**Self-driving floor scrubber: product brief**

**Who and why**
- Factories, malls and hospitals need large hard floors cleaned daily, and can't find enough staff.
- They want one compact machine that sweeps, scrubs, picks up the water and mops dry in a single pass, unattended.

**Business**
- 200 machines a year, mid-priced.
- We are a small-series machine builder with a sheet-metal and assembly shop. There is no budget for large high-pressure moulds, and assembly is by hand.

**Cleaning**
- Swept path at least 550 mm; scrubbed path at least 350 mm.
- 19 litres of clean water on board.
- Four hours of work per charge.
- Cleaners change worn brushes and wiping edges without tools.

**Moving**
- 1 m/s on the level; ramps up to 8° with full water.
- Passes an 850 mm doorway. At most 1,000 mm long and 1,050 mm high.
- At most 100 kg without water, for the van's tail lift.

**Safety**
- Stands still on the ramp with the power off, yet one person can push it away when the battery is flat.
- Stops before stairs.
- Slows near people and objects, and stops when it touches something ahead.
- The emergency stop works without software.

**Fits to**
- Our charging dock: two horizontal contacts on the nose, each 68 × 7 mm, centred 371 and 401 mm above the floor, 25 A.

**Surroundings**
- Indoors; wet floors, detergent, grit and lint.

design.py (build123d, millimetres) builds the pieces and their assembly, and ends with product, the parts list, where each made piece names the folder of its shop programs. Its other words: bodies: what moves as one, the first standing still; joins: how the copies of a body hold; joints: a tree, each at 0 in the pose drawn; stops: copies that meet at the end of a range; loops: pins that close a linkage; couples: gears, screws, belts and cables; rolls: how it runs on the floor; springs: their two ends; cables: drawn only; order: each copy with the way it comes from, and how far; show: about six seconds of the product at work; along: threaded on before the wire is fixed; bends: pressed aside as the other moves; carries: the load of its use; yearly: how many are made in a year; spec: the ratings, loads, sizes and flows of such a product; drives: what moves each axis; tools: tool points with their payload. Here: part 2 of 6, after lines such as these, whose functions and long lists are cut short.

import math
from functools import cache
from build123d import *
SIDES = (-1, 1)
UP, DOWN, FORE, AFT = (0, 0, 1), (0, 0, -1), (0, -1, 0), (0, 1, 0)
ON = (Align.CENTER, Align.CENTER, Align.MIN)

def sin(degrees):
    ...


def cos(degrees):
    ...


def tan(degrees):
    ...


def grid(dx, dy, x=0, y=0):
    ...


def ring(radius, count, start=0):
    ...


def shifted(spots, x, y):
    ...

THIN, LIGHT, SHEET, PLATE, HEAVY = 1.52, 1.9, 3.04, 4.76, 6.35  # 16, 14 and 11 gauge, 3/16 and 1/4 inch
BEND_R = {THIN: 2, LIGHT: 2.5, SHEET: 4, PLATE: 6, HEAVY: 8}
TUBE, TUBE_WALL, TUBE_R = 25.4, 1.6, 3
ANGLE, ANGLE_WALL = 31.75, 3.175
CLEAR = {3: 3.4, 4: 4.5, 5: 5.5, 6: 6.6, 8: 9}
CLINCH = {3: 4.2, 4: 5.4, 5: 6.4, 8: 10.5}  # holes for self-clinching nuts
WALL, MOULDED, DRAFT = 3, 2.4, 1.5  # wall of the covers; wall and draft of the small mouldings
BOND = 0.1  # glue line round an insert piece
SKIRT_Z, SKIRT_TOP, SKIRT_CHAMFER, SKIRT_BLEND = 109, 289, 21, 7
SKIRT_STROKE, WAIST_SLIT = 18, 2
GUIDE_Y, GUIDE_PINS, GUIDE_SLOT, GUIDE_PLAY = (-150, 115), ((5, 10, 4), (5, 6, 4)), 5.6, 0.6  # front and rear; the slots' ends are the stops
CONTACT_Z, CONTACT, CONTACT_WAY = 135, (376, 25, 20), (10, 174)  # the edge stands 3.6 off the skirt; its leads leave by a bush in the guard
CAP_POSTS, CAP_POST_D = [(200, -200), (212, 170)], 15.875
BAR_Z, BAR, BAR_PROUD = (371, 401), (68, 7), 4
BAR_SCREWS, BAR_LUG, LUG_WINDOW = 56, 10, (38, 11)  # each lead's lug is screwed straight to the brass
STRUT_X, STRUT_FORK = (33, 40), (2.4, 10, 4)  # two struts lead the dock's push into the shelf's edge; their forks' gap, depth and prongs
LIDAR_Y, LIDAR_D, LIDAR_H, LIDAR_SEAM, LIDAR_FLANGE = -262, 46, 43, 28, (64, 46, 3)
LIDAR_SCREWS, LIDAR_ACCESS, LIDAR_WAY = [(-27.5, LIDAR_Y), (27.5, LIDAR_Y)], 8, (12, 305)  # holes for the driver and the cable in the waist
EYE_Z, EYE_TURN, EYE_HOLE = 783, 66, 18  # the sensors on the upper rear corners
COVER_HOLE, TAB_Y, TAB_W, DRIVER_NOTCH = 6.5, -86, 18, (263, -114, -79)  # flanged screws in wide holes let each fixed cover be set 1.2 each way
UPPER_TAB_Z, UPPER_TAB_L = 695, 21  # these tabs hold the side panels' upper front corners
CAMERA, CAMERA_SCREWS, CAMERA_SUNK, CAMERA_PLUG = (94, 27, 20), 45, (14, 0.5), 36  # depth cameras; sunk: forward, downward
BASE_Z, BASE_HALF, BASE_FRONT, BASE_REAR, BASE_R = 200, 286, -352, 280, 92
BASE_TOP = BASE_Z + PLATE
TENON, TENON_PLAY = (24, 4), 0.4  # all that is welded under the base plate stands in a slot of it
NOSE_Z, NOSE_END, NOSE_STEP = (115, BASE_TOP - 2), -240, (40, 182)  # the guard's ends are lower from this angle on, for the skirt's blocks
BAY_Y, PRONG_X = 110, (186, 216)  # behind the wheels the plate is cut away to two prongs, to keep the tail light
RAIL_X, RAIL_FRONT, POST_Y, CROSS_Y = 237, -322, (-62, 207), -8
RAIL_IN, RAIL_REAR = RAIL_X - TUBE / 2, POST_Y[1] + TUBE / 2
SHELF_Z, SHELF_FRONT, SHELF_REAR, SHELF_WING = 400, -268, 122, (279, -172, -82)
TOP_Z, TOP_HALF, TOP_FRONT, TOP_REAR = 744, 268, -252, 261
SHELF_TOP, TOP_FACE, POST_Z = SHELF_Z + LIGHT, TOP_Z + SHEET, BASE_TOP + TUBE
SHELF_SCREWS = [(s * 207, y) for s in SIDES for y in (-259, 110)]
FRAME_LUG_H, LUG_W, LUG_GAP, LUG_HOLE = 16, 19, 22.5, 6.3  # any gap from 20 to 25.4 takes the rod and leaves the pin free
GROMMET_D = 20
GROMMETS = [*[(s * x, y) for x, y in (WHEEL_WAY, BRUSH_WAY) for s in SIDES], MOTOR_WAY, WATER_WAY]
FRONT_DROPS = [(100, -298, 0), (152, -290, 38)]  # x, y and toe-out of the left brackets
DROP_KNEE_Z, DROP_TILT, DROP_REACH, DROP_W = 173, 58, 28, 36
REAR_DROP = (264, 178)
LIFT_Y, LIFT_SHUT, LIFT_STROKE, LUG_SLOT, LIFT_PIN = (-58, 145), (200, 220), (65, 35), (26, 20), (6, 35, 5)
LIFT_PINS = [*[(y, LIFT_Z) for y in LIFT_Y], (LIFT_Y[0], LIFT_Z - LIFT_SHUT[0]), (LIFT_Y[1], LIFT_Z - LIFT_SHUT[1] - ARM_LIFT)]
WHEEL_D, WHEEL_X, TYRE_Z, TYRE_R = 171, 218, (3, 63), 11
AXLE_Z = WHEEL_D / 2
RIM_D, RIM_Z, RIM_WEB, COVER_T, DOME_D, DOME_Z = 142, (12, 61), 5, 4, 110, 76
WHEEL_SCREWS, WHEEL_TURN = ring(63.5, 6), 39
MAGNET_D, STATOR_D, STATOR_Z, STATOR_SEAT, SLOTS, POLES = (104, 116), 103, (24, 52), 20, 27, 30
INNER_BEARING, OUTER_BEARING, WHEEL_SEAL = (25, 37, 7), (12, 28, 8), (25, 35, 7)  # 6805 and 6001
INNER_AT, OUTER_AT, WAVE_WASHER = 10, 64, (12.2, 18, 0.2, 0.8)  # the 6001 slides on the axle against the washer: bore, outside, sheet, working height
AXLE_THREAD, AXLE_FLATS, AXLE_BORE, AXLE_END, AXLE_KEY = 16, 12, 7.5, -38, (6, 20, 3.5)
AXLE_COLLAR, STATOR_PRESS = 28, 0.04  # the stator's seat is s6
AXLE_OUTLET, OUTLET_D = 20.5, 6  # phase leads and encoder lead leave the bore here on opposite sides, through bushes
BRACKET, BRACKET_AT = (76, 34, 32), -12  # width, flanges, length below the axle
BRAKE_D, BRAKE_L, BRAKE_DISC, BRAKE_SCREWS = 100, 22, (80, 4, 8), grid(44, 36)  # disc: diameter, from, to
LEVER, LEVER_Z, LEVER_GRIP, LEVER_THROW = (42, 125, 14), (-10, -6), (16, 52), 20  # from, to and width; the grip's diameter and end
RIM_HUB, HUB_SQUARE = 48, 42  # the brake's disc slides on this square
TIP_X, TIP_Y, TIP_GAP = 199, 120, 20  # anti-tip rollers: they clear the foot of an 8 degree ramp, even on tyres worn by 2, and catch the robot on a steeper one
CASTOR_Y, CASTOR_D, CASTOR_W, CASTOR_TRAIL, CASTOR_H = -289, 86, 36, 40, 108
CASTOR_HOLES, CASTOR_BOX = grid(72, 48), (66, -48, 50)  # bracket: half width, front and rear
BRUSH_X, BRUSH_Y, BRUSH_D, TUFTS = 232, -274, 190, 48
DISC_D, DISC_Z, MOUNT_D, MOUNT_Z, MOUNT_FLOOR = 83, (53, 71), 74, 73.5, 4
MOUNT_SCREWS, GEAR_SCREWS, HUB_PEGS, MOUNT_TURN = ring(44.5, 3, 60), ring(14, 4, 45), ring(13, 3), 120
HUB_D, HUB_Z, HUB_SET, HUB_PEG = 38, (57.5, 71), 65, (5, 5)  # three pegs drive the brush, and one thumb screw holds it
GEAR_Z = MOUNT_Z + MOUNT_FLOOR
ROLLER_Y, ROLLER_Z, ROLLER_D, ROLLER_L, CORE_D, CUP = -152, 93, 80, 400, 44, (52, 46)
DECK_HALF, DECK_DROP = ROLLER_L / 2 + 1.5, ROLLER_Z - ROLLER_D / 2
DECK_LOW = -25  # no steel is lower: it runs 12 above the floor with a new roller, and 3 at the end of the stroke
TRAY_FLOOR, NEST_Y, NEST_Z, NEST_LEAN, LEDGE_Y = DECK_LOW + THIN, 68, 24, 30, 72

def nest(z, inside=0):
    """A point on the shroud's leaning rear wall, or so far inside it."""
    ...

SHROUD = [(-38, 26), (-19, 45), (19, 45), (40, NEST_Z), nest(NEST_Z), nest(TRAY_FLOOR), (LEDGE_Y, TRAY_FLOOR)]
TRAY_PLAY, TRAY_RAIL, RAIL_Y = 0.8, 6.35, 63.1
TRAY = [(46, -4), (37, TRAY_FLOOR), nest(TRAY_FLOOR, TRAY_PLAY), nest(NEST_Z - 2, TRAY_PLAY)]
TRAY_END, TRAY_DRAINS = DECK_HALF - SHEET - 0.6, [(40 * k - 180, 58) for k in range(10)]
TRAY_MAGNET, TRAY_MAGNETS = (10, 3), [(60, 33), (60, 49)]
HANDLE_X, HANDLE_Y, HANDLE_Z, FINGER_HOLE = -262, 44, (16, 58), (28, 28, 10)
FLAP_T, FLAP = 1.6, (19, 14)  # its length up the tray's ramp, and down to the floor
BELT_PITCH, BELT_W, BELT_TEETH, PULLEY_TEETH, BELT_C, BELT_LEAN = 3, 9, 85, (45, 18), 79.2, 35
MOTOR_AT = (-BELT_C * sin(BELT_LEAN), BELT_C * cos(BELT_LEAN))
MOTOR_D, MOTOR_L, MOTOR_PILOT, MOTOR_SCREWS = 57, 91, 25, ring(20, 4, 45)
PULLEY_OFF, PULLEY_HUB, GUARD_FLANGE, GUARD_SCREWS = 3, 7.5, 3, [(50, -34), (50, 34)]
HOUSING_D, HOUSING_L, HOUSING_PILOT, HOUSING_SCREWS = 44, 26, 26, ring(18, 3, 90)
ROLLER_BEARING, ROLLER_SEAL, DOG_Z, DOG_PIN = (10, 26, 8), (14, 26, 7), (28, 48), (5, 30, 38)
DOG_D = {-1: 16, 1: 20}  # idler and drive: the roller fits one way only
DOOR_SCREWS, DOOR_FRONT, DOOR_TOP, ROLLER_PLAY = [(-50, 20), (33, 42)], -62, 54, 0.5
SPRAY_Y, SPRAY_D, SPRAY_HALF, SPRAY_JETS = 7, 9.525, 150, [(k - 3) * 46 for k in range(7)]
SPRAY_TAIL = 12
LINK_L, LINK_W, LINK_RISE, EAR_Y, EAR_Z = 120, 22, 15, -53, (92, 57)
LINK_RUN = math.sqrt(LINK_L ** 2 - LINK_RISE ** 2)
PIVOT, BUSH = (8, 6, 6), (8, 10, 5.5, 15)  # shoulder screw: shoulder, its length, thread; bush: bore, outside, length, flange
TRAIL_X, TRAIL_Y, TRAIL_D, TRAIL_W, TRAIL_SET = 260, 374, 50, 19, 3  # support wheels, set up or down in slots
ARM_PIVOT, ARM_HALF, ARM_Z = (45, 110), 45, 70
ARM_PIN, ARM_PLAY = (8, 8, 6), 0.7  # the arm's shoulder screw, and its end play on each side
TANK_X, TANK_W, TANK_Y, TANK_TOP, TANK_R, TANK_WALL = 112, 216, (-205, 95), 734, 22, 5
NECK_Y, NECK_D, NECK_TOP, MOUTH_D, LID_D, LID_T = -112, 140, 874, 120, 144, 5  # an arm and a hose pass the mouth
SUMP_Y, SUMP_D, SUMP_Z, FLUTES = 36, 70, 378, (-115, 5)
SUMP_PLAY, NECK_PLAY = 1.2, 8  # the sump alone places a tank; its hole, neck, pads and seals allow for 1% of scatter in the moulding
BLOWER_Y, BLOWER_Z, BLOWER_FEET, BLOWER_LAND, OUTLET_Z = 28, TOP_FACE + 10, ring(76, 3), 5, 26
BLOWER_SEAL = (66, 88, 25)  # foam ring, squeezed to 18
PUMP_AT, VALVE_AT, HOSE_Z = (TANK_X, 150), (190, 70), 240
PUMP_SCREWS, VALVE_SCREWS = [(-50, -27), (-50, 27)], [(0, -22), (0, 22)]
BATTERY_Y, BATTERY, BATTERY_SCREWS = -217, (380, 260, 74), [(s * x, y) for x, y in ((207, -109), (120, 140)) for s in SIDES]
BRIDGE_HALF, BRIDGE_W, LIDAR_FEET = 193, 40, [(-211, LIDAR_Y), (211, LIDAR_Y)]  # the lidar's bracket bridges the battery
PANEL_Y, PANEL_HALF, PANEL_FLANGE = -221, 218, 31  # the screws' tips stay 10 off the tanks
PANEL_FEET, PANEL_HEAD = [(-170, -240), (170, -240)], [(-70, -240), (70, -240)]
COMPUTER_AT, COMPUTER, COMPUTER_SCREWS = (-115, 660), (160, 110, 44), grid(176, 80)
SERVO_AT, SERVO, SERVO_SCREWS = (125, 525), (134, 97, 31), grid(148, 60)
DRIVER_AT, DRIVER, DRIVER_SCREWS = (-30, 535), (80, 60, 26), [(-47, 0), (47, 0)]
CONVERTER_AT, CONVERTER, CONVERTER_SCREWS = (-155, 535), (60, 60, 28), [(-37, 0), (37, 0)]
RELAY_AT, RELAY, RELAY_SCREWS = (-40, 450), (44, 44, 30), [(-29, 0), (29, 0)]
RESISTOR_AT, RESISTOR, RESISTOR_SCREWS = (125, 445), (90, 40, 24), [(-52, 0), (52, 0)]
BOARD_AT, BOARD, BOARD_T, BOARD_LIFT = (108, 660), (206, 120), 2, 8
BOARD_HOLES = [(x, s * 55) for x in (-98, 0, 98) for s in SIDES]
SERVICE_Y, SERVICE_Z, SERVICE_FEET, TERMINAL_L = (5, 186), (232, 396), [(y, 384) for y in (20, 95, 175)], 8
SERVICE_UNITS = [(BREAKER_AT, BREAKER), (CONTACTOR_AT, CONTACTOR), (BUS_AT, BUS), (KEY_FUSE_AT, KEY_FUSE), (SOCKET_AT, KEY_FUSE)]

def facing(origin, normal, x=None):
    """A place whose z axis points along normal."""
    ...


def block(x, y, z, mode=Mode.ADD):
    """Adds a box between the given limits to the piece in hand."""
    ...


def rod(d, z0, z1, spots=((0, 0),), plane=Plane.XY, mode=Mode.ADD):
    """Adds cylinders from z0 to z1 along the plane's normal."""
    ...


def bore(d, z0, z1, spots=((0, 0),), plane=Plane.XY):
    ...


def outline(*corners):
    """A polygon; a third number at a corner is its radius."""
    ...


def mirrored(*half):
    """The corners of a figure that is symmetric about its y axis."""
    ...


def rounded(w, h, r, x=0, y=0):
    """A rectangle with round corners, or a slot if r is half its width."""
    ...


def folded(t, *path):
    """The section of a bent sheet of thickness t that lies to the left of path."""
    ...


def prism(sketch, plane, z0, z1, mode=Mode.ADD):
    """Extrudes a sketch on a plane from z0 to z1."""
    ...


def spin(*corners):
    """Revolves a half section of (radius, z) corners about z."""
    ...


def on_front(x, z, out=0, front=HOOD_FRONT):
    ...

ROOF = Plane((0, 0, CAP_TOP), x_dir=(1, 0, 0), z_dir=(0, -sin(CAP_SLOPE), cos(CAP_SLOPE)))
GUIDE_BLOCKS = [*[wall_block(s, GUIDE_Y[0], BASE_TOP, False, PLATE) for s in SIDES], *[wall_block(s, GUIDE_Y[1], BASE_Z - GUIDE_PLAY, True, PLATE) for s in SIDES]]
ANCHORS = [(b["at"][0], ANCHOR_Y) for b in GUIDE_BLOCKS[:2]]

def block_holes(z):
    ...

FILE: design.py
def make_camera_holder(sunk):
    w, h, deep = CAMERA
    floor = WALL - sunk - deep
    with BuildPart() as holder:
        prism(rounded(w + 6, h + 5, 8), Plane.XY, floor - 3, 0)
        prism(rounded(w + 0.6, h + 0.6, h), Plane.XY, floor, 0, Mode.SUBTRACT)
        bore(CLEAR[3], floor - 3, floor, [(s * CAMERA_SCREWS / 2, 0) for s in SIDES])
        bore(12, floor - 3, floor, [(CAMERA_PLUG, 0)])
    return holder.part


BAR_H = BAR_PROUD + WALL + 3
BAR_MID = sum(BAR_Z) / 2
BAR_HOLES = grid(BAR_SCREWS, BAR_Z[1] - BAR_Z[0])
BAR_BACK = BAR_PROUD + WALL - BAR_H
BAR_SEAT = on_front(0, BAR_MID, -WALL)


def make_charging_bar():
    with BuildPart() as bar:
        extrude(rounded(*BAR, BAR[1]), amount=BAR_H)
        chamfer(bar.edges().group_by(Axis.Z)[-1], 1)
        bore(3, 0, 6, [(s * BAR_SCREWS / 2, 0) for s in SIDES])
        bore(2.5, 0, 8, [(s * BAR_SCREWS / 2, 0) for s in SIDES])
        bore(4, 0, 6.2, [(-BAR_LUG, 0)])
        bore(3.3, 0, 8, [(-BAR_LUG, 0)])
    return bar.part


def make_insulator():
    """The hood is pushed home until the forks of both struts bottom on the shelf, and then screwed down."""
    high, (gap, depth, prong) = BAR_Z[1] - BAR_Z[0] + 22, STRUT_FORK
    shelf_edge = Plane(BAR_SEAT.inverse() * Pos(0, SHELF_FRONT, SHELF_Z + LIGHT / 2) * Plane.YZ.location)
    foot = [tuple(shelf_edge.to_local_coords(Vector(0, s * (high / 2 - 4), BAR_BACK)))[:2] for s in SIDES]
    fork = [(0, gap / 2), (depth - 4, gap / 2), (depth, gap / 2 + prong - 1.5), (depth, gap / 2 + prong), (-depth, gap / 2 + prong)]
    with BuildPart() as insulator:
        prism(rounded(BAR[0] + 16, high, 6), Plane.XY, BAR_BACK - 3, 0)
        for s in SIDES:
            prism(outline(foot[0], *[(y, -z) for y, z in fork[::-1]], *fork, foot[1]), shelf_edge, *sorted(s * x for x in STRUT_X))
        for z in BAR_Z:
            prism(rounded(BAR[0] + 0.6, BAR[1] + 0.6, BAR[1], 0, z - BAR_MID), Plane.XY, BAR_BACK, 0, Mode.SUBTRACT)
            prism(rounded(*LUG_WINDOW, LUG_WINDOW[1], 0, z - BAR_MID), Plane.XY, BAR_BACK - 3, 0, Mode.SUBTRACT)
        bore(CLEAR[3], BAR_BACK - 3, 0, BAR_HOLES)
    return insulator.part


def make_lidar_bracket():
    """Carries the lidar; the skirt's top slides on it."""
    high, foot = SKIRT_TOP - WALL - SHEET - BASE_TOP, LIDAR_FEET[1][0] + 10
    with BuildPart() as bracket:
        prism(folded(SHEET, (-foot, 0), (-BRIDGE_HALF, 0), (-BRIDGE_HALF, high), (BRIDGE_HALF, high), (BRIDGE_HALF, 0), (foot, 0)), Plane.XZ, -BRIDGE_W / 2, BRIDGE_W / 2)
        bore(3, high, high + SHEET, shifted(LIDAR_SCREWS, 0, -LIDAR_Y))
        bore(CLEAR[4], 0, SHEET, shifted(LIDAR_FEET, 0, -LIDAR_Y))
    return bracket.part


def post_foot(x, y):
    top = ROOF.offset(-WALL).from_local_coords((x, y))
    return top.X, top.Y


def post_height(k):
    return ROOF.offset(-WALL).from_local_coords(CAP_POSTS[k]).Z - TOP_FACE


def make_cap_post(k):
    head = Plane((0, 0, post_height(k)), x_dir=(1, 0, 0), z_dir=ROOF.z_dir)
    with BuildPart() as post:
        rod(CAP_POST_D, 0, post_height(k) + 2)
        split(bisect_by=head, keep=Keep.BOTTOM)
        for end in (head, Plane.XY.reverse()):
            bore(4, -10, 1, plane=end)
            bore(3.3, -13, 0, plane=end)
    return post.part


# ======================================================================== frame

PLUMBING_SCREWS = shifted(PUMP_SCREWS, *PUMP_AT) + shifted(VALVE_SCREWS, *VALVE_AT)
HANGER_X, TIP_TENON = ARM_HALF - SHEET - 1 - ARM_PLAY, -16  # a bush's flange and the play lie between hanger and arm
# The tenons on the left side, as x, y and their size in x and y: wheel bracket, castor bracket, arm hanger, tip leg
MORTISES = [(WHEEL_X + BRACKET_AT - PLATE / 2, 0, PLATE, TENON[0]), (CASTOR_BOX[0] - HEAVY / 2, CASTOR_Y, HEAVY, TENON[0]), (HANGER_X - HEAVY / 2, ARM_PIVOT[0], HEAVY, TENON[0]),
            (TIP_X, TIP_Y + TIP_TENON, HEAVY, TENON[0])]
DROP_BRACKETS = [Location((s * x, y, 0), s * toe) for x, y, toe in FRONT_DROPS for s in SIDES]
TENON_SIDES = (-TENON[0] / 2, TENON[0] / 2)


def make_base_plate():
    (notch, notch_front, notch_rear), (wide, narrow) = DRIVER_NOTCH, PRONG_X
    with BuildPart() as plate:
        extrude(outline(*mirrored((BASE_HALF, BASE_FRONT, BASE_R), (BASE_HALF, notch_front, 4), (notch, notch_front, 6), (notch, notch_rear, 6), (BASE_HALF, notch_rear, 4),
                                  (BASE_HALF, BASE_REAR, 58), (wide, BASE_REAR, 5), (wide, 255, 10), (narrow, 225, 15), (narrow, 165, 15), (wide, 135, 10), (wide, BAY_Y, 15))), amount=PLATE)
        extrude(rounded(40, 2 * (PUMP_AT[1] + 36 - BAY_Y), 8, PUMP_AT[0] + PUMP_SCREWS[0][0], BAY_Y), amount=PLATE)  # the pump's tongue
        for opening in (rounded(42, 52, 18, 0, LIFT_Y[0] - 5), *[rounded(80, 70, 20, s * 92, 50) for s in SIDES],
                        *[rounded(w + TENON_PLAY, h + TENON_PLAY, 0.2, s * x, y) for x, y, w, h in MORTISES for s in SIDES],
                        *[place * rounded(TENON[0] + TENON_PLAY, PLATE + TENON_PLAY, 0.2, 0, PLATE / 2) for place in DROP_BRACKETS],
                        *[rounded(GUIDE_SLOT, SKIRT_STROKE + GUIDE_PINS[0][0], GUIDE_SLOT, b["at"][0], b["at"][1] + SKIRT_STROKE / 2) for b in GUIDE_BLOCKS]):
            extrude(opening, amount=PLATE, mode=Mode.SUBTRACT)
        for s in SIDES:
            bore(5, 0, PLATE, shifted([(s * x, s * y) for x, y in MOUNT_SCREWS], s * BRUSH_X, BRUSH_Y))
            bore(EYE_HOLE, 0, PLATE, [(s * REAR_DROP[0], REAR_DROP[1])])
        bore(COVER_HOLE, 0, PLATE, block_holes(BASE_Z))
        bore(5, 0, PLATE, shifted(BATTERY_SCREWS, 0, BATTERY_Y))
        bore(4, 0, PLATE, PLUMBING_SCREWS + LIDAR_FEET + ANCHORS)
        bore(GROMMET_D, 0, PLATE, GROMMETS)
    return plate.part


def make_nose_guard():
    """Takes a collision behind the skirt, and stiffens the base plate over the castor."""
    turn, step = NOSE_STEP
    with BuildPart() as guard:
        for grow, end, mode in ((HEAVY, NOSE_END, Mode.ADD), (0, NOSE_END + 10, Mode.SUBTRACT)):
            prism(outline(*mirrored((BASE_HALF + grow, BASE_FRONT - grow, BASE_R + grow), (BASE_HALF + grow, end))), Plane.XY, *NOSE_Z, mode)
        bore(CONTACT_WAY[0], -BASE_FRONT, HEAVY - BASE_FRONT, [(CONTACT_WAY[1], CONTACT_Z)], Plane.XZ)
        for s in SIDES:
            x, y = s * (BASE_HALF - BASE_R), BASE_FRONT + BASE_R
            prism(outline((x, y), (x + s * 200 * sin(turn), y - 200 * cos(turn)), (s * 400, 0), (x, 0)), Plane.XY, step, BASE_TOP, Mode.SUBTRACT)
    return guard.part


def make_contact_strip():  # a hollow rubber profile, drawn solid
    length, high, deep = CONTACT
    back = BASE_FRONT - HEAVY
    with BuildPart() as strip:
        prism(outline((back, CONTACT_Z - high / 2), (back, CONTACT_Z + high / 2), (back - deep, CONTACT_Z + high / 2, 10), (back - deep, CONTACT_Z - high / 2, 10)), Plane.YZ, -length / 2, length / 2)
    return strip.part


def on_drop_foot(reach):
    """(y, z) so far down the sensor bracket's slanted foot."""
    return reach * cos(DROP_TILT), DROP_KNEE_Z - reach * sin(DROP_TILT)


DROP_SEAT = facing((0, *on_drop_foot(DROP_REACH)), (0, -sin(DROP_TILT), -cos(DROP_TILT)), (1, 0, 0))


def make_sensor_bracket():
    with BuildPart() as bracket:
        prism(folded(PLATE, (0, BASE_Z), on_drop_foot(0), on_drop_foot(DROP_REACH + DROP_W / 2)), Plane.YZ, -DROP_W / 2, DROP_W / 2)
        block(TENON_SIDES, (0, PLATE), (BASE_Z, BASE_Z + TENON[1]))
        bore(EYE_HOLE, -PLATE, 0, plane=Plane(DROP_SEAT))
    return bracket.part


TAB_X, UPPER_TAB_X = RAIL_X - 10, RAIL_X + TUBE / 2


def make_panel_tab():
    """Lies on a side rail, and carries the side panel's lower front block clear of the tyre."""
    length = BASE_HALF - TAB_X
    with BuildPart() as tab:
        extrude(rounded(length, TAB_W, 3, length / 2), amount=PLATE)
        bore(COVER_HOLE, 0, PLATE, [(block_holes(POST_Z + PLATE)[1][0] - TAB_X, 0)])
    return tab.part


def make_upper_tab():
    """Stands out from a front post."""
    with BuildPart() as tab:
        extrude(outline((0, -TAB_W / 2), (UPPER_TAB_L, -TAB_W / 2, 3), (UPPER_TAB_L, TAB_W / 2, 3), (0, TAB_W / 2)), amount=PLATE)
        bore(COVER_HOLE, 0, PLATE, [(block_holes(UPPER_TAB_Z)[1][0] - UPPER_TAB_X, 0)])
    return tab.part


def square_tube(length):
    with BuildPart() as tube:
        with BuildSketch():
            RectangleRounded(TUBE, TUBE, TUBE_R)
            RectangleRounded(TUBE - 2 * TUBE_WALL, TUBE - 2 * TUBE_WALL, TUBE_R - TUBE_WALL, mode=Mode.SUBTRACT)
        extrude(amount=length)
    return tube.part


def make_side_rail():
    return square_tube(RAIL_REAR - RAIL_FRONT)


def make_cross_rail():
    return square_tube(2 * RAIL_IN)


def make_post():
    return square_tube(TOP_Z - POST_Z)


def make_lift_beam():
    return square_tube(2 * (RAIL_IN - ANGLE_WALL))


def make_bearer():
    """Fills the gap between the front lift beam and the shelf, under the tanks."""
    with BuildPart() as bearer:
        extrude(rounded(2 * (RAIL_IN - ANGLE - 10), TUBE - 2 * TUBE_R, 3), amount=SHEET)
    return bearer.part


def make_shelf_rail(s=1):
    """An angle along y with its corner on the axis; its legs point down and inward."""
    with BuildPart() as rail:
        block((0, -s * ANGLE), (SHELF_FRONT, RAIL_REAR), (0, -ANGLE_WALL))
        block((0, -s * ANGLE_WALL), (SHELF_FRONT, RAIL_REAR), (0, -ANGLE))
        bore(CLINCH[4], -ANGLE_WALL, 0, [(x - s * RAIL_IN, y) for x, y in SHELF_SCREWS if s * x > 0])
        if s < 0:
            bore(4, 0, ANGLE_WALL, shifted(SERVICE_FEET, 0, -SHELF_Z), Plane.YZ)
    return rail.part


def make_lug(height):
    with BuildPart() as lug:
        with BuildSketch():
            Rectangle(LUG_W, height, align=(Align.CENTER, Align.MAX))
            Circle(LUG_W / 2)
            Circle(LUG_HOLE / 2, mode=Mode.SUBTRACT)
        extrude(amount=PLATE)
    return lug.part


def make_frame_lug():
    return make_lug(FRAME_LUG_H)


def lug_slot(length, y=0, z=0):
    return rounded(LUG_HOLE, length + LUG_HOLE, LUG_HOLE, y, z - length / 2)


def make_tool_lug():
    with BuildPart() as lug:
        add(make_lug(LIFT_PINS[3][1] - ARM_Z - SHEET))
        extrude(lug_slot(LUG_SLOT[1]), amount=PLATE, mode=Mode.SUBTRACT)
    return lug.part


def make_wheel_bracket():
    """About the axle, on its outer face: x up, z outward."""
    (width, flange, below), high = BRACKET, BASE_Z - AXLE_Z
    with BuildPart() as bracket:
        prism(folded(PLATE, (width / 2, -flange), (width / 2, 0), (-width / 2, 0), (-width / 2, -flange)), Plane.YZ, -below, high)
        block((high, high + TENON[1]), TENON_SIDES, (-PLATE, 0))
        bore(CLEAR[4], -PLATE, 0, BRAKE_SCREWS)
        with BuildSketch():
            Circle(AXLE_THREAD / 2 + 0.2)
            Rectangle(20, AXLE_FLATS + 0.4, mode=Mode.INTERSECT)
        extrude(amount=-PLATE, mode=Mode.SUBTRACT)
    return bracket.part


LINK_ROOTS = [(ROLLER_Y + EAR_Y - LINK_RUN, ROLLER_Z + z - LINK_RISE) for z in EAR_Z]


def make_castor_bracket():
    """Carries the castor, and on its cheeks the four deck links."""
    half, front, rear = CASTOR_BOX
    high = BASE_Z - CASTOR_H
    with BuildPart() as bracket:
        prism(folded(HEAVY, (-half, high), (-half, 0), (half, 0), (half, high)), Plane.XZ, -rear, -front)
        for s in SIDES:
            block((s * half, s * (half - HEAVY)), TENON_SIDES, (high, high + TENON[1]))
        bore(6, 0, HEAVY, CASTOR_HOLES)
        bore(PIVOT[2], -half, half, [(y - CASTOR_Y, z - CASTOR_H) for y, z in LINK_ROOTS], Plane.YZ)
    return bracket.part


def make_arm_hanger():
    high = BASE_Z - ARM_PIVOT[1]
    with BuildPart() as hanger:
        extrude(outline(*mirrored((12, -12, 10), (28, high))), amount=HEAVY)
        block(TENON_SIDES, (high, high + TENON[1]), (0, HEAVY))
        bore(ARM_PIN[2], 0, HEAVY)
    return hanger.part


TIP_Z = TIP_GAP + TRAIL_D / 2


def make_tip_leg():
    """About the anti-tip roller's axle."""
    high = BASE_Z - TIP_Z
    with BuildPart() as leg:
        extrude(outline((-9, -11, 8), (11, -11, 8), (11, high), (-44, high)), amount=HEAVY / 2, both=True)
        block([TIP_TENON + side for side in TENON_SIDES], (high, high + TENON[1]), (-HEAVY / 2, HEAVY / 2))
        bore(CLEAR[6], -HEAVY, HEAVY)
    return leg.part


def make_shelf():
    wing, wing_front, wing_rear = SHELF_WING
    half = RAIL_IN - 1
    with BuildPart() as shelf:
        extrude(outline(*mirrored((half, SHELF_FRONT, 4), (half, wing_front, 8), (wing, wing_front, 8), (wing, wing_rear, 8), (half, wing_rear, 4), (half, SHELF_REAR, 4))), amount=LIGHT)
        bore(CLEAR[4], 0, LIGHT, SHELF_SCREWS)
        bore(COVER_HOLE, 0, LIGHT, block_holes(SHELF_Z))
        bore(CLINCH[4], 0, LIGHT, PANEL_FEET)
        bore(SUMP_D + SUMP_PLAY, 0, LIGHT, [(s * TANK_X, SUMP_Y) for s in SIDES])
    return shelf.part


def make_top_plate():
    with BuildPart() as plate:
        extrude(outline(*mirrored((TOP_HALF, TOP_FRONT, 25), (TOP_HALF, TOP_REAR, 55))), amount=SHEET)
        bore(NECK_D + NECK_PLAY, 0, SHEET, [(s * TANK_X, NECK_Y) for s in SIDES])
        bore(BLOWER_SEAL[1] + 6, 0, SHEET, [(-TANK_X, BLOWER_Y)])
        bore(CLINCH[4], 0, SHEET, shifted(BLOWER_FEET, -TANK_X, BLOWER_Y))
        bore(CLEAR[6], 0, SHEET, [(s * RAIL_X, y) for s in SIDES for y in POST_Y])
        bore(COVER_HOLE, 0, SHEET, block_holes(TOP_Z))
        bore(CLEAR[4], 0, SHEET, PANEL_HEAD + [post_foot(s * x, y) for x, y in CAP_POSTS for s in SIDES])
        for opening in (rounded(360, 100, 20, 0, 170), rounded(190, 100, 20, TANK_X, 40), *[rounded(2 * (TOP_HALF - abs(x)) + 14, 14, 14, math.copysign(TOP_HALF, x), y) for x, y in block_holes(UPPER_TAB_Z)]):
            extrude(opening, amount=SHEET, mode=Mode.SUBTRACT)
    return plate.part


ON_PANEL = Plane.XZ.offset(-PANEL_Y)
UNIT_SCREWS = [spot for at, screws in ((COMPUTER_AT, COMPUTER_SCREWS), (SERVO_AT, SERVO_SCREWS), (DRIVER_AT, DRIVER_SCREWS), (CONVERTER_AT, CONVERTER_SCREWS),
                                       (RELAY_AT, RELAY_SCREWS), (RESISTOR_AT, RESISTOR_SCREWS))
               for spot in shifted(screws, *at)]


def make_electrics_panel():
    back, lip = PANEL_Y + SHEET, PANEL_Y - PANEL_FLANGE
    with BuildPart() as panel:
        prism(folded(SHEET, (lip, SHELF_TOP), (back, SHELF_TOP), (back, TOP_Z), (lip, TOP_Z)), Plane.YZ, -PANEL_HALF, PANEL_HALF)
        for s in SIDES:
            block((s * 100, s * PANEL_HALF), (lip, back), (TOP_Z - 14, TOP_Z), Mode.SUBTRACT)
        bore(CLEAR[4], SHELF_TOP, SHELF_TOP + SHEET, PANEL_FEET)
        bore(CLINCH[4], TOP_Z - SHEET, TOP_Z, PANEL_HEAD)
        bore(CLINCH[4], -SHEET, 0, UNIT_SCREWS, ON_PANEL)
        bore(CLINCH[3], -SHEET, 0, shifted(BOARD_HOLES, *BOARD_AT), ON_PANEL)
    return panel.part


def ears(size):
    """The two screws of a unit on the service panel."""
    return [(s * (size[0] / 2 + 7), 0) for s in SIDES]


SERVICE_SCREWS = [spot for at, size in SERVICE_UNITS for spot in shifted(ears(size), *at)]


def make_service_panel():
    """Drawn as (y, z); the units' terminals pass through its windows."""
    (front, rear), (low, high) = SERVICE_Y, SERVICE_Z
    with BuildPart() as panel:
        extrude(rounded(rear - front, high - low, 6, (front + rear) / 2, (low + high) / 2), amount=SHEET)
        for at, size in SERVICE_UNITS:
            extrude(rounded(size[0] - 6, 18, 3, *at), amount=SHEET, mode=Mode.SUBTRACT)
        bore(CLINCH[4], 0, SHEET, SERVICE_SCREWS)
        bore(CLEAR[4], 0, SHEET, SERVICE_FEET)
    return panel.part


def make_control_board():
    with BuildPart() as board:
        with BuildSketch():
            Rectangle(*BOARD)
        extrude(amount=BOARD_T)
        bore(3.2, 0, BOARD_T, BOARD_HOLES)
    return board.part

# ======================================================================== hub wheels

def on_wheel(s):
    return facing((s * WHEEL_X, 0, AXLE_Z), (s, 0, 0), UP)


WEB_TOP = RIM_Z[0] + RIM_WEB
RIM_SEAT, COVER_SEAT, HOUSING_SEAT = ((bearing[1] - 0.014) / 2 for bearing in (INNER_BEARING, OUTER_BEARING, ROLLER_BEARING))  # M7
SEAT_R, JOURNAL_R = (STATOR_SEAT + STATOR_PRESS) / 2, INNER_BEARING[0] / 2
AXLE_TIP = OUTER_AT + OUTER_BEARING[2]
SLIDE_R, WASHER_AT = OUTER_BEARING[0] / 2 - 0.012, OUTER_AT - WAVE_WASHER[3]  # g6
AXLE_PROFILE = [(AXLE_BORE / 2, AXLE_END), (AXLE_THREAD / 2 - 1, AXLE_END), (AXLE_THREAD / 2, AXLE_END + 1), (AXLE_THREAD / 2, BRACKET_AT), (JOURNAL_R - 0.5, BRACKET_AT), (JOURNAL_R, BRACKET_AT + 1),
                (JOURNAL_R, WEB_TOP), (AXLE_COLLAR / 2, WEB_TOP), (AXLE_COLLAR / 2, STATOR_Z[0]), (SEAT_R, STATOR_Z[0]), (SEAT_R, STATOR_Z[1] - 0.5), (SEAT_R - 0.5, STATOR_Z[1]), (8, STATOR_Z[1]),
                (8, WASHER_AT), (SLIDE_R, WASHER_AT), (SLIDE_R, AXLE_TIP - 0.5), (SLIDE_R - 0.5, AXLE_TIP), (0, AXLE_TIP), (0, STATOR_Z[0] + 2), (AXLE_BORE / 2, STATOR_Z[0] - 0.25)]
RIM_PROFILE = [(WHEEL_SEAL[1] / 2 + 0.5, 1), (HUB_SQUARE / 2 - 1, 1), (RIM_HUB / 2, 3), (RIM_HUB / 2, RIM_Z[0]), (RIM_D / 2 - 1, RIM_Z[0]), (RIM_D / 2, RIM_Z[0] + 1), (RIM_D / 2, RIM_Z[1] - 0.5), (RIM_D / 2 - 0.5, RIM_Z[1]),
               (MAGNET_D[1] / 2 + 0.5, RIM_Z[1]), (MAGNET_D[1] / 2, RIM_Z[1] - 0.5), (MAGNET_D[1] / 2, STATOR_Z[0] - 2), (MAGNET_D[1] / 2 - 3, STATOR_Z[0] - 2), (MAGNET_D[1] / 2 - 3, WEB_TOP),
               (INNER_BEARING[1] / 2 + 0.5, WEB_TOP), (RIM_SEAT, WEB_TOP - 0.5), (RIM_SEAT, INNER_AT), (WHEEL_SEAL[1] / 2, INNER_AT), (WHEEL_SEAL[1] / 2, 1.5)]
COVER_TOP, COVER_R = RIM_Z[1] + COVER_T, RIM_D / 2 - 0.5
COVER_PROFILE = [(0, AXLE_TIP + 1.5), (11.5, AXLE_TIP + 1.5), (11.5, AXLE_TIP), (COVER_SEAT, AXLE_TIP), (COVER_SEAT, OUTER_AT + 0.5), (OUTER_BEARING[1] / 2 + 0.5, OUTER_AT),
                 (MAGNET_D[1] / 2 - 4, OUTER_AT), (MAGNET_D[1] / 2 - 4, RIM_Z[1] - 3), (MAGNET_D[1] / 2 - 0.55, RIM_Z[1] - 3), (MAGNET_D[1] / 2 - 0.05, RIM_Z[1] - 2.5), (MAGNET_D[1] / 2 - 0.05, RIM_Z[1]),
                 (COVER_R, RIM_Z[1]), (COVER_R, COVER_TOP - 0.5), (COVER_R - 0.5, COVER_TOP), (DOME_D / 2 + 1.5, COVER_TOP, 2.5), (DOME_D / 2, DOME_Z, 2), (0, DOME_Z)]
KEY_Z, KEYWAY = sum(STATOR_Z) / 2, AXLE_KEY[0] - 0.03  # DIN 6885, P9


def make_axle():
    with BuildPart() as axle:
        spin(*AXLE_PROFILE)
        for s in SIDES:
            block((-10, 10), (s * AXLE_FLATS / 2, s * 10), (AXLE_END, BRACKET_AT), Mode.SUBTRACT)
        prism(rounded(KEYWAY, AXLE_KEY[1], KEYWAY, 0, KEY_Z), Plane.YZ, STATOR_SEAT / 2 - AXLE_KEY[2], STATOR_SEAT, Mode.SUBTRACT)
        bore(OUTLET_D, -AXLE_COLLAR, AXLE_COLLAR, [(0, AXLE_OUTLET)], Plane.YZ)
    return axle.part


def make_rim():
    with BuildPart() as rim:
        spin(*RIM_PROFILE)
        with BuildSketch():
            Circle(RIM_HUB)
            Rectangle(HUB_SQUARE, HUB_SQUARE, mode=Mode.SUBTRACT)
        extrude(amount=RIM_Z[0] - 1, mode=Mode.SUBTRACT)
        bore(4, RIM_Z[1] - 10, RIM_Z[1], WHEEL_SCREWS)
        bore(3.3, RIM_Z[1] - 13, RIM_Z[1], WHEEL_SCREWS)
    return rim.part


def make_wheel_cover():
    """Its flange is bedded in sealant."""
    with BuildPart() as cover:
        spin(*COVER_PROFILE)
        with Locations(*[(x, y, COVER_TOP) for x, y in WHEEL_SCREWS]):
            CounterSinkHole(CLEAR[4] / 2, 4.5, COVER_T, 90)
    return cover.part


def make_tyre():
    inboard, outboard = TYRE_Z
    with BuildPart() as tyre:
        spin((RIM_D / 2, outboard), (WHEEL_D / 2, outboard, TYRE_R), (WHEEL_D / 2, inboard, TYRE_R), (RIM_D / 2, inboard))
    return tyre.part


def make_brake():
    """Springs clamp the disc between armature and end plate; the coil frees it."""
    (disc, z0, z1), r, end = BRAKE_DISC, BRAKE_D / 2, BRACKET_AT + BRAKE_L
    hub = RIM_HUB / 2 + 1
    with BuildPart() as brake:
        spin((JOURNAL_R + 1, BRACKET_AT), (r, BRACKET_AT), (r, end), (hub + 2, end), (hub + 2, z1 + 0.2), (disc / 2 + 1, z1 + 0.2), (disc / 2 + 1, z0 - 0.2), (hub, z0 - 0.2), (hub, 0), (JOURNAL_R + 1, 0))
        bore(4, BRACKET_AT, BRACKET_AT + 8, BRAKE_SCREWS)
        for s in SIDES:  # a window for the lever on either hand; its ends are the lever's stops
            ends = [(s * (90 - LEVER_THROW), -s), (s * 90, s)]
            window = [[tuple((Rot(0, 0, turn) * Pos(reach, side * LEVER[2] / 2)).position)[:2] for reach in (LEVER[0] - 2, r + 5)] for turn, side in ends]
            prism(outline(*window[0], *window[1][::-1]), Plane.XY, LEVER_Z[0] - 0.1, LEVER_Z[1] + 0.1, Mode.SUBTRACT)
    return brake.part


def make_brake_lever():
    """Along x, from the brake's axis."""
    root, reach, width = LEVER
    with BuildPart() as lever:
        block((root, reach), (-width / 2, width / 2), LEVER_Z)
        with Locations((reach, 0)):
            add(round_end(LEVER_GRIP[0], LEVER_Z[0], LEVER_GRIP[1], 4))
    return lever.part


def make_brake_disc():
    d, z0, z1 = BRAKE_DISC
    with BuildPart() as disc:
        with BuildSketch(Plane.XY.offset(z0)):
            Circle(d / 2)
            RectangleRounded(HUB_SQUARE + 0.2, HUB_SQUARE + 0.2, 4, mode=Mode.SUBTRACT)
        extrude(amount=z1 - z0)
    return disc.part


def make_wave_washer():
    """Three waves, at its working height."""
    inside, outside, sheet, high = WAVE_WASHER
    rims = [Edge.make_spline([(x, y, (high - sheet) * (1 + cos(30 * k)) / 2) for k, (x, y) in enumerate(ring(d / 2, 36))], periodic=True) for d in (inside, outside)]
    with BuildPart() as washer:
        extrude(Face.make_surface_from_curves(*rims), amount=sheet, dir=UP)
    return washer.part


def make_stator():
    z0, z1 = STATOR_Z
    with BuildPart() as stator:
        spin((STATOR_SEAT / 2, z0), (17, z0), (17, KEY_Z - 2), (33, KEY_Z - 2), (33, z0), (37, z0), (37, z0 - 4.5, 3), (48, z0 - 4.5, 3), (48, z0), (STATOR_D / 2, z0),
             (STATOR_D / 2, z1), (48, z1), (48, z1 + 4.5, 3), (37, z1 + 4.5, 3), (37, z1), (33, z1), (33, KEY_Z + 2), (17, KEY_Z + 2), (17, z1), (STATOR_SEAT / 2, z1))
        with BuildSketch(Plane.XY.offset(z0)):
            with PolarLocations(STATOR_D / 2, SLOTS):
                Rectangle(5, 2.2)
            with PolarLocations(25, 4, 45):
                Circle(6)
            with Locations((STATOR_SEAT / 2, 0)):
                Rectangle(5.6, AXLE_KEY[0])
        extrude(amount=z1 - z0, mode=Mode.SUBTRACT)
    return stator.part


def make_magnet_ring():
    with BuildPart() as magnets:
        with BuildSketch(Plane.XY.offset(STATOR_Z[0] - 2)):
            Circle(MAGNET_D[1] / 2 - BOND / 2)
            Circle(MAGNET_D[0] / 2, mode=Mode.SUBTRACT)
            with PolarLocations(MAGNET_D[0] / 2, POLES):
                Rectangle(5, 0.8, mode=Mode.SUBTRACT)
        extrude(amount=STATOR_Z[1] - STATOR_Z[0] + 4)
    return magnets.part


def make_encoder_head():
    with BuildPart() as head:
        spin((8.03, STATOR_Z[1]), (12, STATOR_Z[1]), (12, 57), (30, 57), (30, 58.6), (8.03, 58.6))
        block((18, 24), (-3, 3), (58.6, 60))
    return head.part


def make_encoder_ring():
    return make_ring(36, 48, 3)


def make_cable_bush(outside, inside, length):
    """Its flange lies under z = 0."""
    with BuildPart() as bush:
        spin((inside / 2, -0.8), (outside / 2 + 0.45, -0.8), (outside / 2 + 0.45, 0), (outside / 2 + 0.08, 0), (outside / 2 + 0.08, length), (inside / 2, length))
    return bush.part


def make_axle_key():
    with BuildPart() as key:
        prism(rounded(*AXLE_KEY[:2], AXLE_KEY[0], 0, KEY_Z), Plane.YZ, STATOR_SEAT / 2 - AXLE_KEY[2], STATOR_SEAT / 2 - AXLE_KEY[2] + AXLE_KEY[0])
    return key.part


# ======================================================================== castor and side brushes

CASTOR_AXLE = (-CASTOR_TRAIL, CASTOR_D / 2 - CASTOR_H)


def make_castor_plate():
    with BuildPart() as plate:
        extrude(rounded(95, 70, 8), amount=-3)
        rod(58, -9, -3)
        rod(12, -17, -9)
        bore(CLEAR[6], -3, 0, CASTOR_HOLES)
    return plate.part


def make_castor_fork():
    y, z = CASTOR_AXLE
    half = CASTOR_W / 2 + 1
    with BuildPart() as fork:
        rod(62, -19, -9.1)
        for s in SIDES:
            prism(outline((26, -17), (20, -40, 30), (y + 6, z - 16, 12), (y - 15, z - 13, 10), (-32, -17)), Plane.YZ, s * half, s * (half + 3))
        rod(10, -half, half, [CASTOR_AXLE], Plane.YZ)
        for s in SIDES:
            bore(6, s * (half + 1), s * (half + 3), [CASTOR_AXLE], Plane.YZ)
        bore(12.1, -17.1, -9)
    return fork.part


def make_castor_wheel():
    r, half = CASTOR_D / 2, CASTOR_W / 2
    with BuildPart() as wheel:
        spin((5.05, -half - 0.8), (12, -half - 0.8), (14, -8), (28, -8), (31, -half), (r, -half, 9), (r, half, 9), (31, half), (28, 8), (14, 8), (12, half + 0.8), (5.05, half + 0.8))
    return wheel.part


def on_brush(s):
    return Location((s * BRUSH_X, BRUSH_Y, 0), 90 - 90 * s)


MOUNT_FLANGE, MOUNT_WAY = BASE_Z - MOUNT_FLOOR, (18, BASE_Z - 20)
MOUNT_TOP_R = MOUNT_D / 2 + (BASE_Z - MOUNT_Z) * tan(1)
MOUNT_INSIDE = [(MOUNT_TOP_R - WALL, BASE_Z), (MOUNT_D / 2 - WALL, GEAR_Z, 1.5)]


def make_brush_mount(drilled=True):
    with BuildPart() as mount:
        spin((11.3, MOUNT_Z), (MOUNT_D / 2, MOUNT_Z, 2), (MOUNT_TOP_R - 0.1, MOUNT_FLANGE), (49.9, MOUNT_FLANGE), (50, BASE_Z), *MOUNT_INSIDE, (11.2, GEAR_Z))
        bore(CLEAR[5], MOUNT_FLANGE, BASE_Z, MOUNT_SCREWS)
        bore(CLEAR[3], MOUNT_Z, GEAR_Z, GEAR_SCREWS)
        if drilled:
            bore(MOUNT_WAY[0], -MOUNT_D, 0, [(0, MOUNT_WAY[1])], Plane.YZ)  # cable way
    return mount.part


def make_gear_motor():
    with BuildPart() as motor:
        spin((4.1, 2.5), (11, 2.5), (11, 0), (18, 0), (18, -39.5), (17.5, -40), (17.9, -40.5), (17.9, -96.5, 1), (6, -96.5), (6, -98.5), (0, -98.5), (0, -7), (4.1, -7))
        bore(3, -7, 0, GEAR_SCREWS)
        block((8, 14), (-4, 4), (-104, -96))
    return motor.part


def make_motor_shaft(length, thread=0):
    with BuildPart() as shaft:
        rod(8, -7, length)
        chamfer(shaft.edges().group_by(Axis.Z)[-1], 0.4)
        block((3, 5), (-4, 4), (5, length), Mode.SUBTRACT)
        if thread:
            bore(4, length - thread, length)
    return shaft.part


HUB_PROFILE = [(4.5, HUB_Z[0]), (HUB_D / 2 - 1, HUB_Z[0]), (HUB_D / 2, HUB_Z[0] + 1), (HUB_D / 2, HUB_Z[1] - 0.5), (HUB_D / 2 - 0.5, HUB_Z[1]), (4.5, HUB_Z[1]), (4, HUB_Z[1] - 0.5), (4, HUB_Z[0] + 0.5)]


def make_brush_hub():
    with BuildPart() as hub:
        spin(*HUB_PROFILE)
        bore(HUB_PEG[0] + 0.5, *HUB_Z, HUB_PEGS)
        bore(5, -HUB_D, 0, [(0, HUB_SET)], Plane.YZ)
    return hub.part


def make_brush_disc():
    z0, z1 = DISC_Z
    with BuildPart() as disc:
        spin((CLEAR[4] / 2, z0), (DISC_D / 2 - 1, z0), (DISC_D / 2, z0 + 2), (DISC_D / 2, z1 - 4), (DISC_D / 2 - 1.5, z1 - 3), (DISC_D / 2 + 0.5, z1 - 2), (DISC_D / 2 + 0.5, z1),
             (HUB_D / 2 + 0.1, z1), (HUB_D / 2 + 0.1, HUB_Z[0]), (CLEAR[4] / 2, HUB_Z[0]))
        with Locations(*[(x, y, HUB_Z[0]) for x, y in HUB_PEGS]):
            Cone(HUB_PEG[0] / 2 + 0.15, HUB_PEG[0] / 2 - 0.15, HUB_PEG[1], align=ON)
    return disc.part


def make_bristles():
    """The tufts as they splay on the floor."""
    top, tip = DISC_Z[0], BRUSH_D / 2
    with BuildPart() as tuft:
        with BuildSketch(Plane.XZ):
            with BuildLine():
                ThreePointArc((39, top), (60, 26), (tip, 11))
                ThreePointArc((tip, 11), (tip - 2, 5), (tip - 7, 0))
                Line((tip - 7, 0), (62, 0))
                ThreePointArc((62, 0), (39, 22), (27, top))
                Line((27, top), (39, top))
            make_face()
        revolve(axis=Axis.Z, revolution_arc=0.9 * 360 / TUFTS)
    with BuildPart() as bristles:
        spin((26, top), (40, top), (40, top - 2), (26, top - 2))
        with PolarLocations(0, TUFTS):
            add(tuft.part)
    return bristles.part


# ======================================================================== roller deck

DECK = Location((0, ROLLER_Y, ROLLER_Z))
DRIVE_SIDE = Plane.YZ.offset(DECK_HALF)  # the inner face of the drive plate
BELT_LINE = Rot(0, 0, 90 + BELT_LEAN)
SHROUD_TOP, SHROUD_SHELF, KNEE = SHROUD[1][1] + THIN, NEST_Z + THIN, THIN * tan(22.5)


def on_belt(spots):
    """(along the belt, across it) as (y, z)."""
    return [tuple((BELT_LINE * Pos(u, v)).position)[:2] for u, v in spots]


def on_housing(s):
    """The bearing housing at one end of the roller; z points into the roller."""
    return DECK * facing((s * DECK_HALF, 0, 0), (-s, 0, 0), (0, -s, 0))


def make_shroud():
    with BuildPart() as shroud:
        prism(folded(THIN, *SHROUD), Plane.YZ, SHEET - DECK_HALF, DECK_HALF)
        bore(5.5, SHROUD_TOP - THIN, SHROUD_TOP, [(x, SPRAY_Y) for x in SPRAY_JETS])
    return shroud.part


def make_tray_rail():
    with BuildPart() as rail:
        with BuildSketch():
            Rectangle(TRAY_RAIL, TRAY_RAIL)
        extrude(amount=2 * DECK_HALF - SHEET)
    return rail.part


def make_drive_plate():
    y, z = MOTOR_AT
    with BuildPart() as plate:
        extrude(outline((-24, DECK_LOW, 10), (*nest(DECK_LOW, -6), 4), (72, 32, 10), (10, 68, 20), (y + 16, z + 30, 20), (y - 30, z + 30, 28), (y - 30, z - 16, 20), (-64, 8, 15)), amount=SHEET)
        bore(HOUSING_PILOT + 0.3, 0, SHEET)
        bore(CLEAR[3], 0, SHEET, HOUSING_SCREWS)
        bore(3, 0, SHEET, on_belt(GUARD_SCREWS))
        with BuildSketch(Plane(BELT_LINE * Pos(BELT_C, 0))):  # slots to tension the belt
            SlotCenterToCenter(3, MOTOR_PILOT + 0.3)
            with Locations(*MOTOR_SCREWS):
                SlotCenterToCenter(3, CLEAR[4])
        extrude(amount=SHEET, mode=Mode.SUBTRACT)
    return plate.part


def make_idler_plate():
    """A bridge, open below for roller and tray."""
    top = HANDLE_Z[1]
    with BuildPart() as plate:
        extrude(outline((DOOR_FRONT, 8, 6), (DOOR_FRONT, 28, 10), (-25, top, 15), (72, top, 10), (*nest(DECK_LOW, -8), 2), (*nest(DECK_LOW), 2), (*nest(NEST_Z), 2), (20, NEST_Z), (-20, 8)), amount=SHEET)
        bore(ROLLER_D + 4, 0, SHEET)
        bore(CLINCH[5], 0, SHEET, DOOR_SCREWS)
    return plate.part


def make_roller_door():
    with BuildPart() as door:
        extrude(outline((-22, DECK_LOW, 8), (28, DECK_LOW, 6), (HANDLE_Y - 1, 5, 10), (HANDLE_Y - 1, DOOR_TOP, 10), (-25, DOOR_TOP, 15), (DOOR_FRONT, 28, 10), (DOOR_FRONT, 8, 10)), amount=SHEET)
        bore(HOUSING_PILOT + 0.3, 0, SHEET)
        bore(CLEAR[3], 0, SHEET, HOUSING_SCREWS)
        bore(CLEAR[5], 0, SHEET, DOOR_SCREWS)
    return door.part


def make_deck_ear():
    (toe, low), (knee, _), top = *SHROUD[:2], EAR_Z[0] + 11
    with BuildPart() as ear:
        extrude(outline((toe - THIN * sin(45), low + THIN * cos(45)), (knee - KNEE, SHROUD_TOP), (0, SHROUD_TOP), (0, SHROUD_TOP + 6),
                        (EAR_Y + 10, top, 10), (EAR_Y - 11, top, 10), (EAR_Y - 11, EAR_Z[1] - 8, 10)), amount=HEAVY)
        bore(PIVOT[2], 0, HEAVY, [(EAR_Y, z) for z in EAR_Z])
    return ear.part


def make_deck_lug():
    """It is welded over four faces of the shroud, which it stiffens."""
    y, z = LIFT_PINS[2][0] - ROLLER_Y, LIFT_PINS[2][1] - ROLLER_Z
    front, rear, top = SPRAY_Y + SPRAY_D, y + LUG_W / 2, z + LUG_W / 2
    with BuildPart() as lug:
        extrude(outline((front, SHROUD_TOP), (SHROUD[2][0] + KNEE, SHROUD_TOP), (SHROUD[3][0] + KNEE, SHROUD_SHELF, 3), nest(SHROUD_SHELF, -THIN), nest(0, -THIN),
                        (rear, 24, 10), (rear, top, 9), (y - 12, top, 20), (front, SHROUD_TOP + 6)), amount=PLATE)
        extrude(lug_slot(LUG_SLOT[0], y, z), amount=PLATE, mode=Mode.SUBTRACT)
    return lug.part


def make_deck_link():
    with BuildPart() as link:
        extrude(rounded(LINK_L + LINK_W, LINK_W, LINK_W, LINK_L / 2), amount=PLATE / 2, both=True)
        bore(BUSH[1], -PLATE, PLATE, [(0, 0), (LINK_L, 0)])
    return link.part


HOUSING_PROFILE = [(11, -2.5), (HOUSING_PILOT / 2 - 0.5, -2.5), (HOUSING_PILOT / 2, -2), (HOUSING_PILOT / 2, 0), (HOUSING_D / 2, 0), (HOUSING_D / 2, HOUSING_L - 1), (HOUSING_D / 2 - 1, HOUSING_L),
                   (ROLLER_BEARING[1] / 2 + 0.5, HOUSING_L), (HOUSING_SEAT, HOUSING_L - 0.5), (HOUSING_SEAT, 3), (11, 3)]
BEARINGS_AT = (3, 3 + ROLLER_BEARING[2])
SEAL_AT = 3 + 2 * ROLLER_BEARING[2]
SHAFT_END, FLAT_END = {-1: 1, 1: -27}, -5


def make_bearing_housing():
    with BuildPart() as housing:
        spin(*HOUSING_PROFILE)
        bore(3, 0, 9, HOUSING_SCREWS)
        bore(2.5, 0, 12, HOUSING_SCREWS)
    return housing.part


def make_housing_plug():
    """Shuts the idler's housing; in the housing's coordinates."""
    r, face = HOUSING_PROFILE[0]
    with BuildPart() as plug:
        spin((0, face - 1.5), (r + 2, face - 1.5), (r + 2, face), (r + 0.25, face), (r + 0.25, face + 4), (r - 1.5, face + 4), (r - 1.5, face), (0, face))
    return plug.part


def dog_profile(s):
    r, seal, dog, end = (ROLLER_BEARING[0] + 0.009) / 2, ROLLER_SEAL[0] / 2, DOG_D[s] / 2, SHAFT_END[s]  # m5
    return [(0, end), (r - 0.5, end), (r, end + 0.5), (r, SEAL_AT), (seal - 0.5, SEAL_AT), (seal, SEAL_AT + 1), (seal, DOG_Z[0]), (dog, DOG_Z[0]), (dog, DOG_Z[1] - 2), (dog - 2, DOG_Z[1]), (0, DOG_Z[1])]


def make_roller_shaft(s):
    """The idler shaft (-1) and the drive shaft (1)."""
    with BuildPart() as shaft:
        spin(*dog_profile(s))
        bore(DOG_PIN[0], -DOG_D[s], DOG_D[s], [(0, DOG_PIN[2])], Plane.YZ)
        if s > 0:
            block((4, 6), (-5, 5), (SHAFT_END[s], FLAT_END), Mode.SUBTRACT)
    return shaft.part


def make_roller_brush():
    """Its tufts stand in staggered rows that form a V; they give about 3 mm under the deck's weight. Flared slots find the shafts' pins."""
    half, rows, tufts = ROLLER_L / 2, 8, 48
    pitch, slot = ROLLER_L / tufts, DOG_PIN[0] / 2 + 0.05
    mouth, socket = DECK_HALF - HOUSING_L - 2, DECK_HALF - DOG_Z[1] - ROLLER_PLAY
    with BuildPart() as tuft:
        extrude(outline(*mirrored((3, CORE_D / 2 - 1), (6, ROLLER_D / 2 - 0.45))), amount=pitch / 2 - 1, both=True)
    with BuildPart() as roller:
        spin((0, -half), (CUP[0] / 2, -half), (CUP[0] / 2, 4 - mouth), (CORE_D / 2, 8 - mouth), (CORE_D / 2, mouth - 8), (CUP[0] / 2, mouth - 4), (CUP[0] / 2, half), (0, half))
        with Locations(*[Location((0, 0, (k + 0.5) * pitch - half), 360 * n / rows + 2 * abs(k - (tufts - 1) / 2)) for k in range(tufts) for n in range(k % 2, rows, 2)]):
            add(tuft.part)
        for s in SIDES:
            r = DOG_D[s] / 2 + 0.05
            add(roller_socket(s, [(0, socket), (r, socket), (r, mouth - 3), (r + 3, mouth), (CUP[1] / 2, mouth), (CUP[1] / 2, half), (0, half)]), mode=Mode.SUBTRACT)
            for plane in (Plane.XZ, Plane.YZ):
                prism(outline(*mirrored((slot, s * socket), (slot, s * (mouth - 6)), (slot + 5, s * mouth))), plane, -DOG_PIN[1] / 2 - 1, DOG_PIN[1] / 2 + 1, Mode.SUBTRACT)
    return roller.part


def roller_socket(s, profile):
    with BuildPart() as socket:
        spin(*[(r, s * z) for r, z in profile])
    return socket.part


def make_roller_motor():
    with BuildPart() as motor:
        spin((4.1, 2), (MOTOR_PILOT / 2, 2), (MOTOR_PILOT / 2, 0), (MOTOR_D / 2, 0), (MOTOR_D / 2, -14), (MOTOR_D / 2 - 0.6, -14), (MOTOR_D / 2 - 0.6, 20 - MOTOR_L),
             (MOTOR_D / 2, 20 - MOTOR_L), (MOTOR_D / 2, -MOTOR_L, 3), (6, -MOTOR_L), (6, -MOTOR_L - 5), (0, -MOTOR_L - 5), (0, -7), (4.1, -7))
        bore(4, -8, 0, MOTOR_SCREWS)
    return motor.part


def pulley_radius(teeth):
    return teeth * BELT_PITCH / (2 * math.pi) - 0.38


def make_pulley(teeth, shaft, hub):
    r, face = pulley_radius(teeth), BELT_W + 1.3
    with BuildPart() as pulley:
        rod(hub, 0, PULLEY_HUB)
        for z in (PULLEY_HUB, PULLEY_HUB + 1.2 + face):
            rod(2 * r + 4.5, z, z + 1.2)
        with BuildSketch(Plane.XY.offset(PULLEY_HUB + 1.2)):
            Circle(r)
            with PolarLocations(r - 0.3, teeth):
                Circle(0.95, mode=Mode.SUBTRACT)
        extrude(amount=face)
        bore(shaft, 0, 21)
        bore(4, 0, hub, [(0, PULLEY_HUB / 2)], Plane.YZ)
    return pulley.part


def round_two(r0, r1, apart=BELT_C):
    """The outline round two circles on the x axis."""
    a = math.degrees(math.asin((r0 - r1) / apart))
    p, q = (r0 * sin(a), r0 * cos(a)), (apart + r1 * sin(a), r1 * cos(a))
    with BuildSketch() as sketch:
        with BuildLine():
            Line(q, p)
            ThreePointArc(p, (-r0, 0), (p[0], -p[1]))
            Line((p[0], -p[1]), (q[0], -q[1]))
            ThreePointArc((q[0], -q[1]), (apart + r1, 0), q)
        make_face()
    return sketch.sketch


def make_belt():  # teeth left off
    r0, r1 = (pulley_radius(n) for n in PULLEY_TEETH)
    with BuildPart() as belt:
        prism(round_two(r0 + 1.2, r1 + 1.2), Plane.XY, -BELT_W / 2, BELT_W / 2)
        prism(round_two(r0, r1), Plane.XY, -BELT_W / 2, BELT_W / 2, Mode.SUBTRACT)
    return belt.part


def make_belt_guard():
    with BuildPart() as guard:
        prism(round_two(27, 27.5), Plane.XY, 0, 28)
        fillet(guard.edges().group_by(Axis.Z)[-1], 3)
        prism(rounded(14, 2 * GUARD_SCREWS[1][1] + 12, 6, GUARD_SCREWS[1][0]), Plane.XY, 0, GUARD_FLANGE)
        prism(round_two(25, 25.5), Plane.XY, 0, 26, Mode.SUBTRACT)
        bore(CLEAR[3], 0, GUARD_FLANGE, GUARD_SCREWS)
    return guard.part


def make_debris_tray():
    """The roller throws litter up the ramp and over its edge."""
    with BuildPart() as tray:
        prism(folded(THIN, *TRAY), Plane.YZ, -DECK_HALF, TRAY_END)
        bore(4, TRAY_FLOOR, TRAY_FLOOR + THIN, TRAY_DRAINS)
    return tray.part


def make_tray_end():
    top = NEST_Z - TRAY_RAIL - 1.5
    with BuildPart() as end:
        extrude(outline(TRAY[0], (*TRAY[1], 3), (*TRAY[2], 3), (*nest(top, TRAY_PLAY), 3), (54, top, 5)), amount=SHEET)
    return end.part


def make_tray_front():
    """It closes on the idler plate; its bent ear is the handle."""
    (low, high), face, flat = HANDLE_Z, -DECK_HALF, HANDLE_Y + BEND_R[SHEET] + SHEET
    rear, relief = TRAY_MAGNETS[0][0] + 9.5, low - 4
    with BuildPart() as front:
        prism(folded(SHEET, (HANDLE_X, HANDLE_Y), (face, HANDLE_Y), (face, rear)), Plane.XY, low, high)
        prism(outline((HANDLE_X, low, 12), (face, low), (face, high), (HANDLE_X, high, 12)), Plane.XZ, -rear, -HANDLE_Y, Mode.INTERSECT)
        prism(outline((34, DECK_LOW, 2), (*nest(DECK_LOW, 0.4), 3), (rear, 20), (flat + 2, 20), (flat + 2, relief), (HANDLE_Y, relief, 3), (HANDLE_Y, -2)), Plane.YZ, face - SHEET, face)
        prism(rounded(*FINGER_HOLE, HANDLE_X + FINGER_HOLE[0] / 2 + 7, (low + high) / 2), Plane.XZ, -flat, -HANDLE_Y, Mode.SUBTRACT)
        bore(TRAY_MAGNET[0] + 2 * BOND, face - SHEET, face, TRAY_MAGNETS, Plane.YZ)
    return front.part


RAMP = facing((0, *TRAY[1]), (0, TRAY[1][1] - TRAY[0][1], TRAY[0][0] - TRAY[1][0]), (1, 0, 0))  # y runs up the ramp


def make_tray_flap():
    up, down = FLAP
    with BuildPart() as flap:
        extrude(rounded(2 * TRAY_END, up + down, 2, 0, (up - down) / 2), amount=FLAP_T)
    return flap.part


def make_spray_bar():
    with BuildPart() as bar:
        rod(SPRAY_D, -SPRAY_HALF, SPRAY_HALF, plane=Plane.YZ)
        bore(SPRAY_D - 2, -SPRAY_HALF, SPRAY_HALF, plane=Plane.YZ)
        bore(1.5, -SPRAY_D, 0, [(x, 0) for x in SPRAY_JETS])
    return bar.part


def make_tube_plug():
    with BuildPart() as plug:
        spin((0, 2), (SPRAY_D / 2, 2), (SPRAY_D / 2, 0), (SPRAY_D / 2 - 0.85, 0), (SPRAY_D / 2 - 0.85, -7), (SPRAY_D / 2 - 1.5, -8), (0, -8))
    return plug.part


def make_hose_tail():  # the barbs on its stem are left off
    stem = SPRAY_D / 2 - 1
    with BuildPart() as tail:
        spin((2, -8), (stem - 0.5, -8), (stem, -7), (stem, 0), (SPRAY_D / 2 - 0.2, 0), (SPRAY_D / 2 - 0.2, 2), (3, 2), (3, SPRAY_TAIL - 4), (3.6, SPRAY_TAIL - 4), (2.8, SPRAY_TAIL), (2, SPRAY_TAIL))
    return tail.part


def make_actuator(shut):
    """Hangs from its rear pin, which lies along x; the rod points to +z."""
    with BuildPart() as case:
        rod(19, -10, 10, plane=Plane.YZ)
        block((-10, 10), (-9.5, 9.5), (0, 14))
        prism(rounded(44, 82, 20, 0, 19), Plane.XY, 14, 44)
        rod(33, 44, shut - 22)
        rod(38, 44, 102, [(0, 38)])
        bore(20.2, 60, shut)
        bore(LIFT_PIN[0] + 0.1, -10, 10, plane=Plane.YZ)
    return case.part
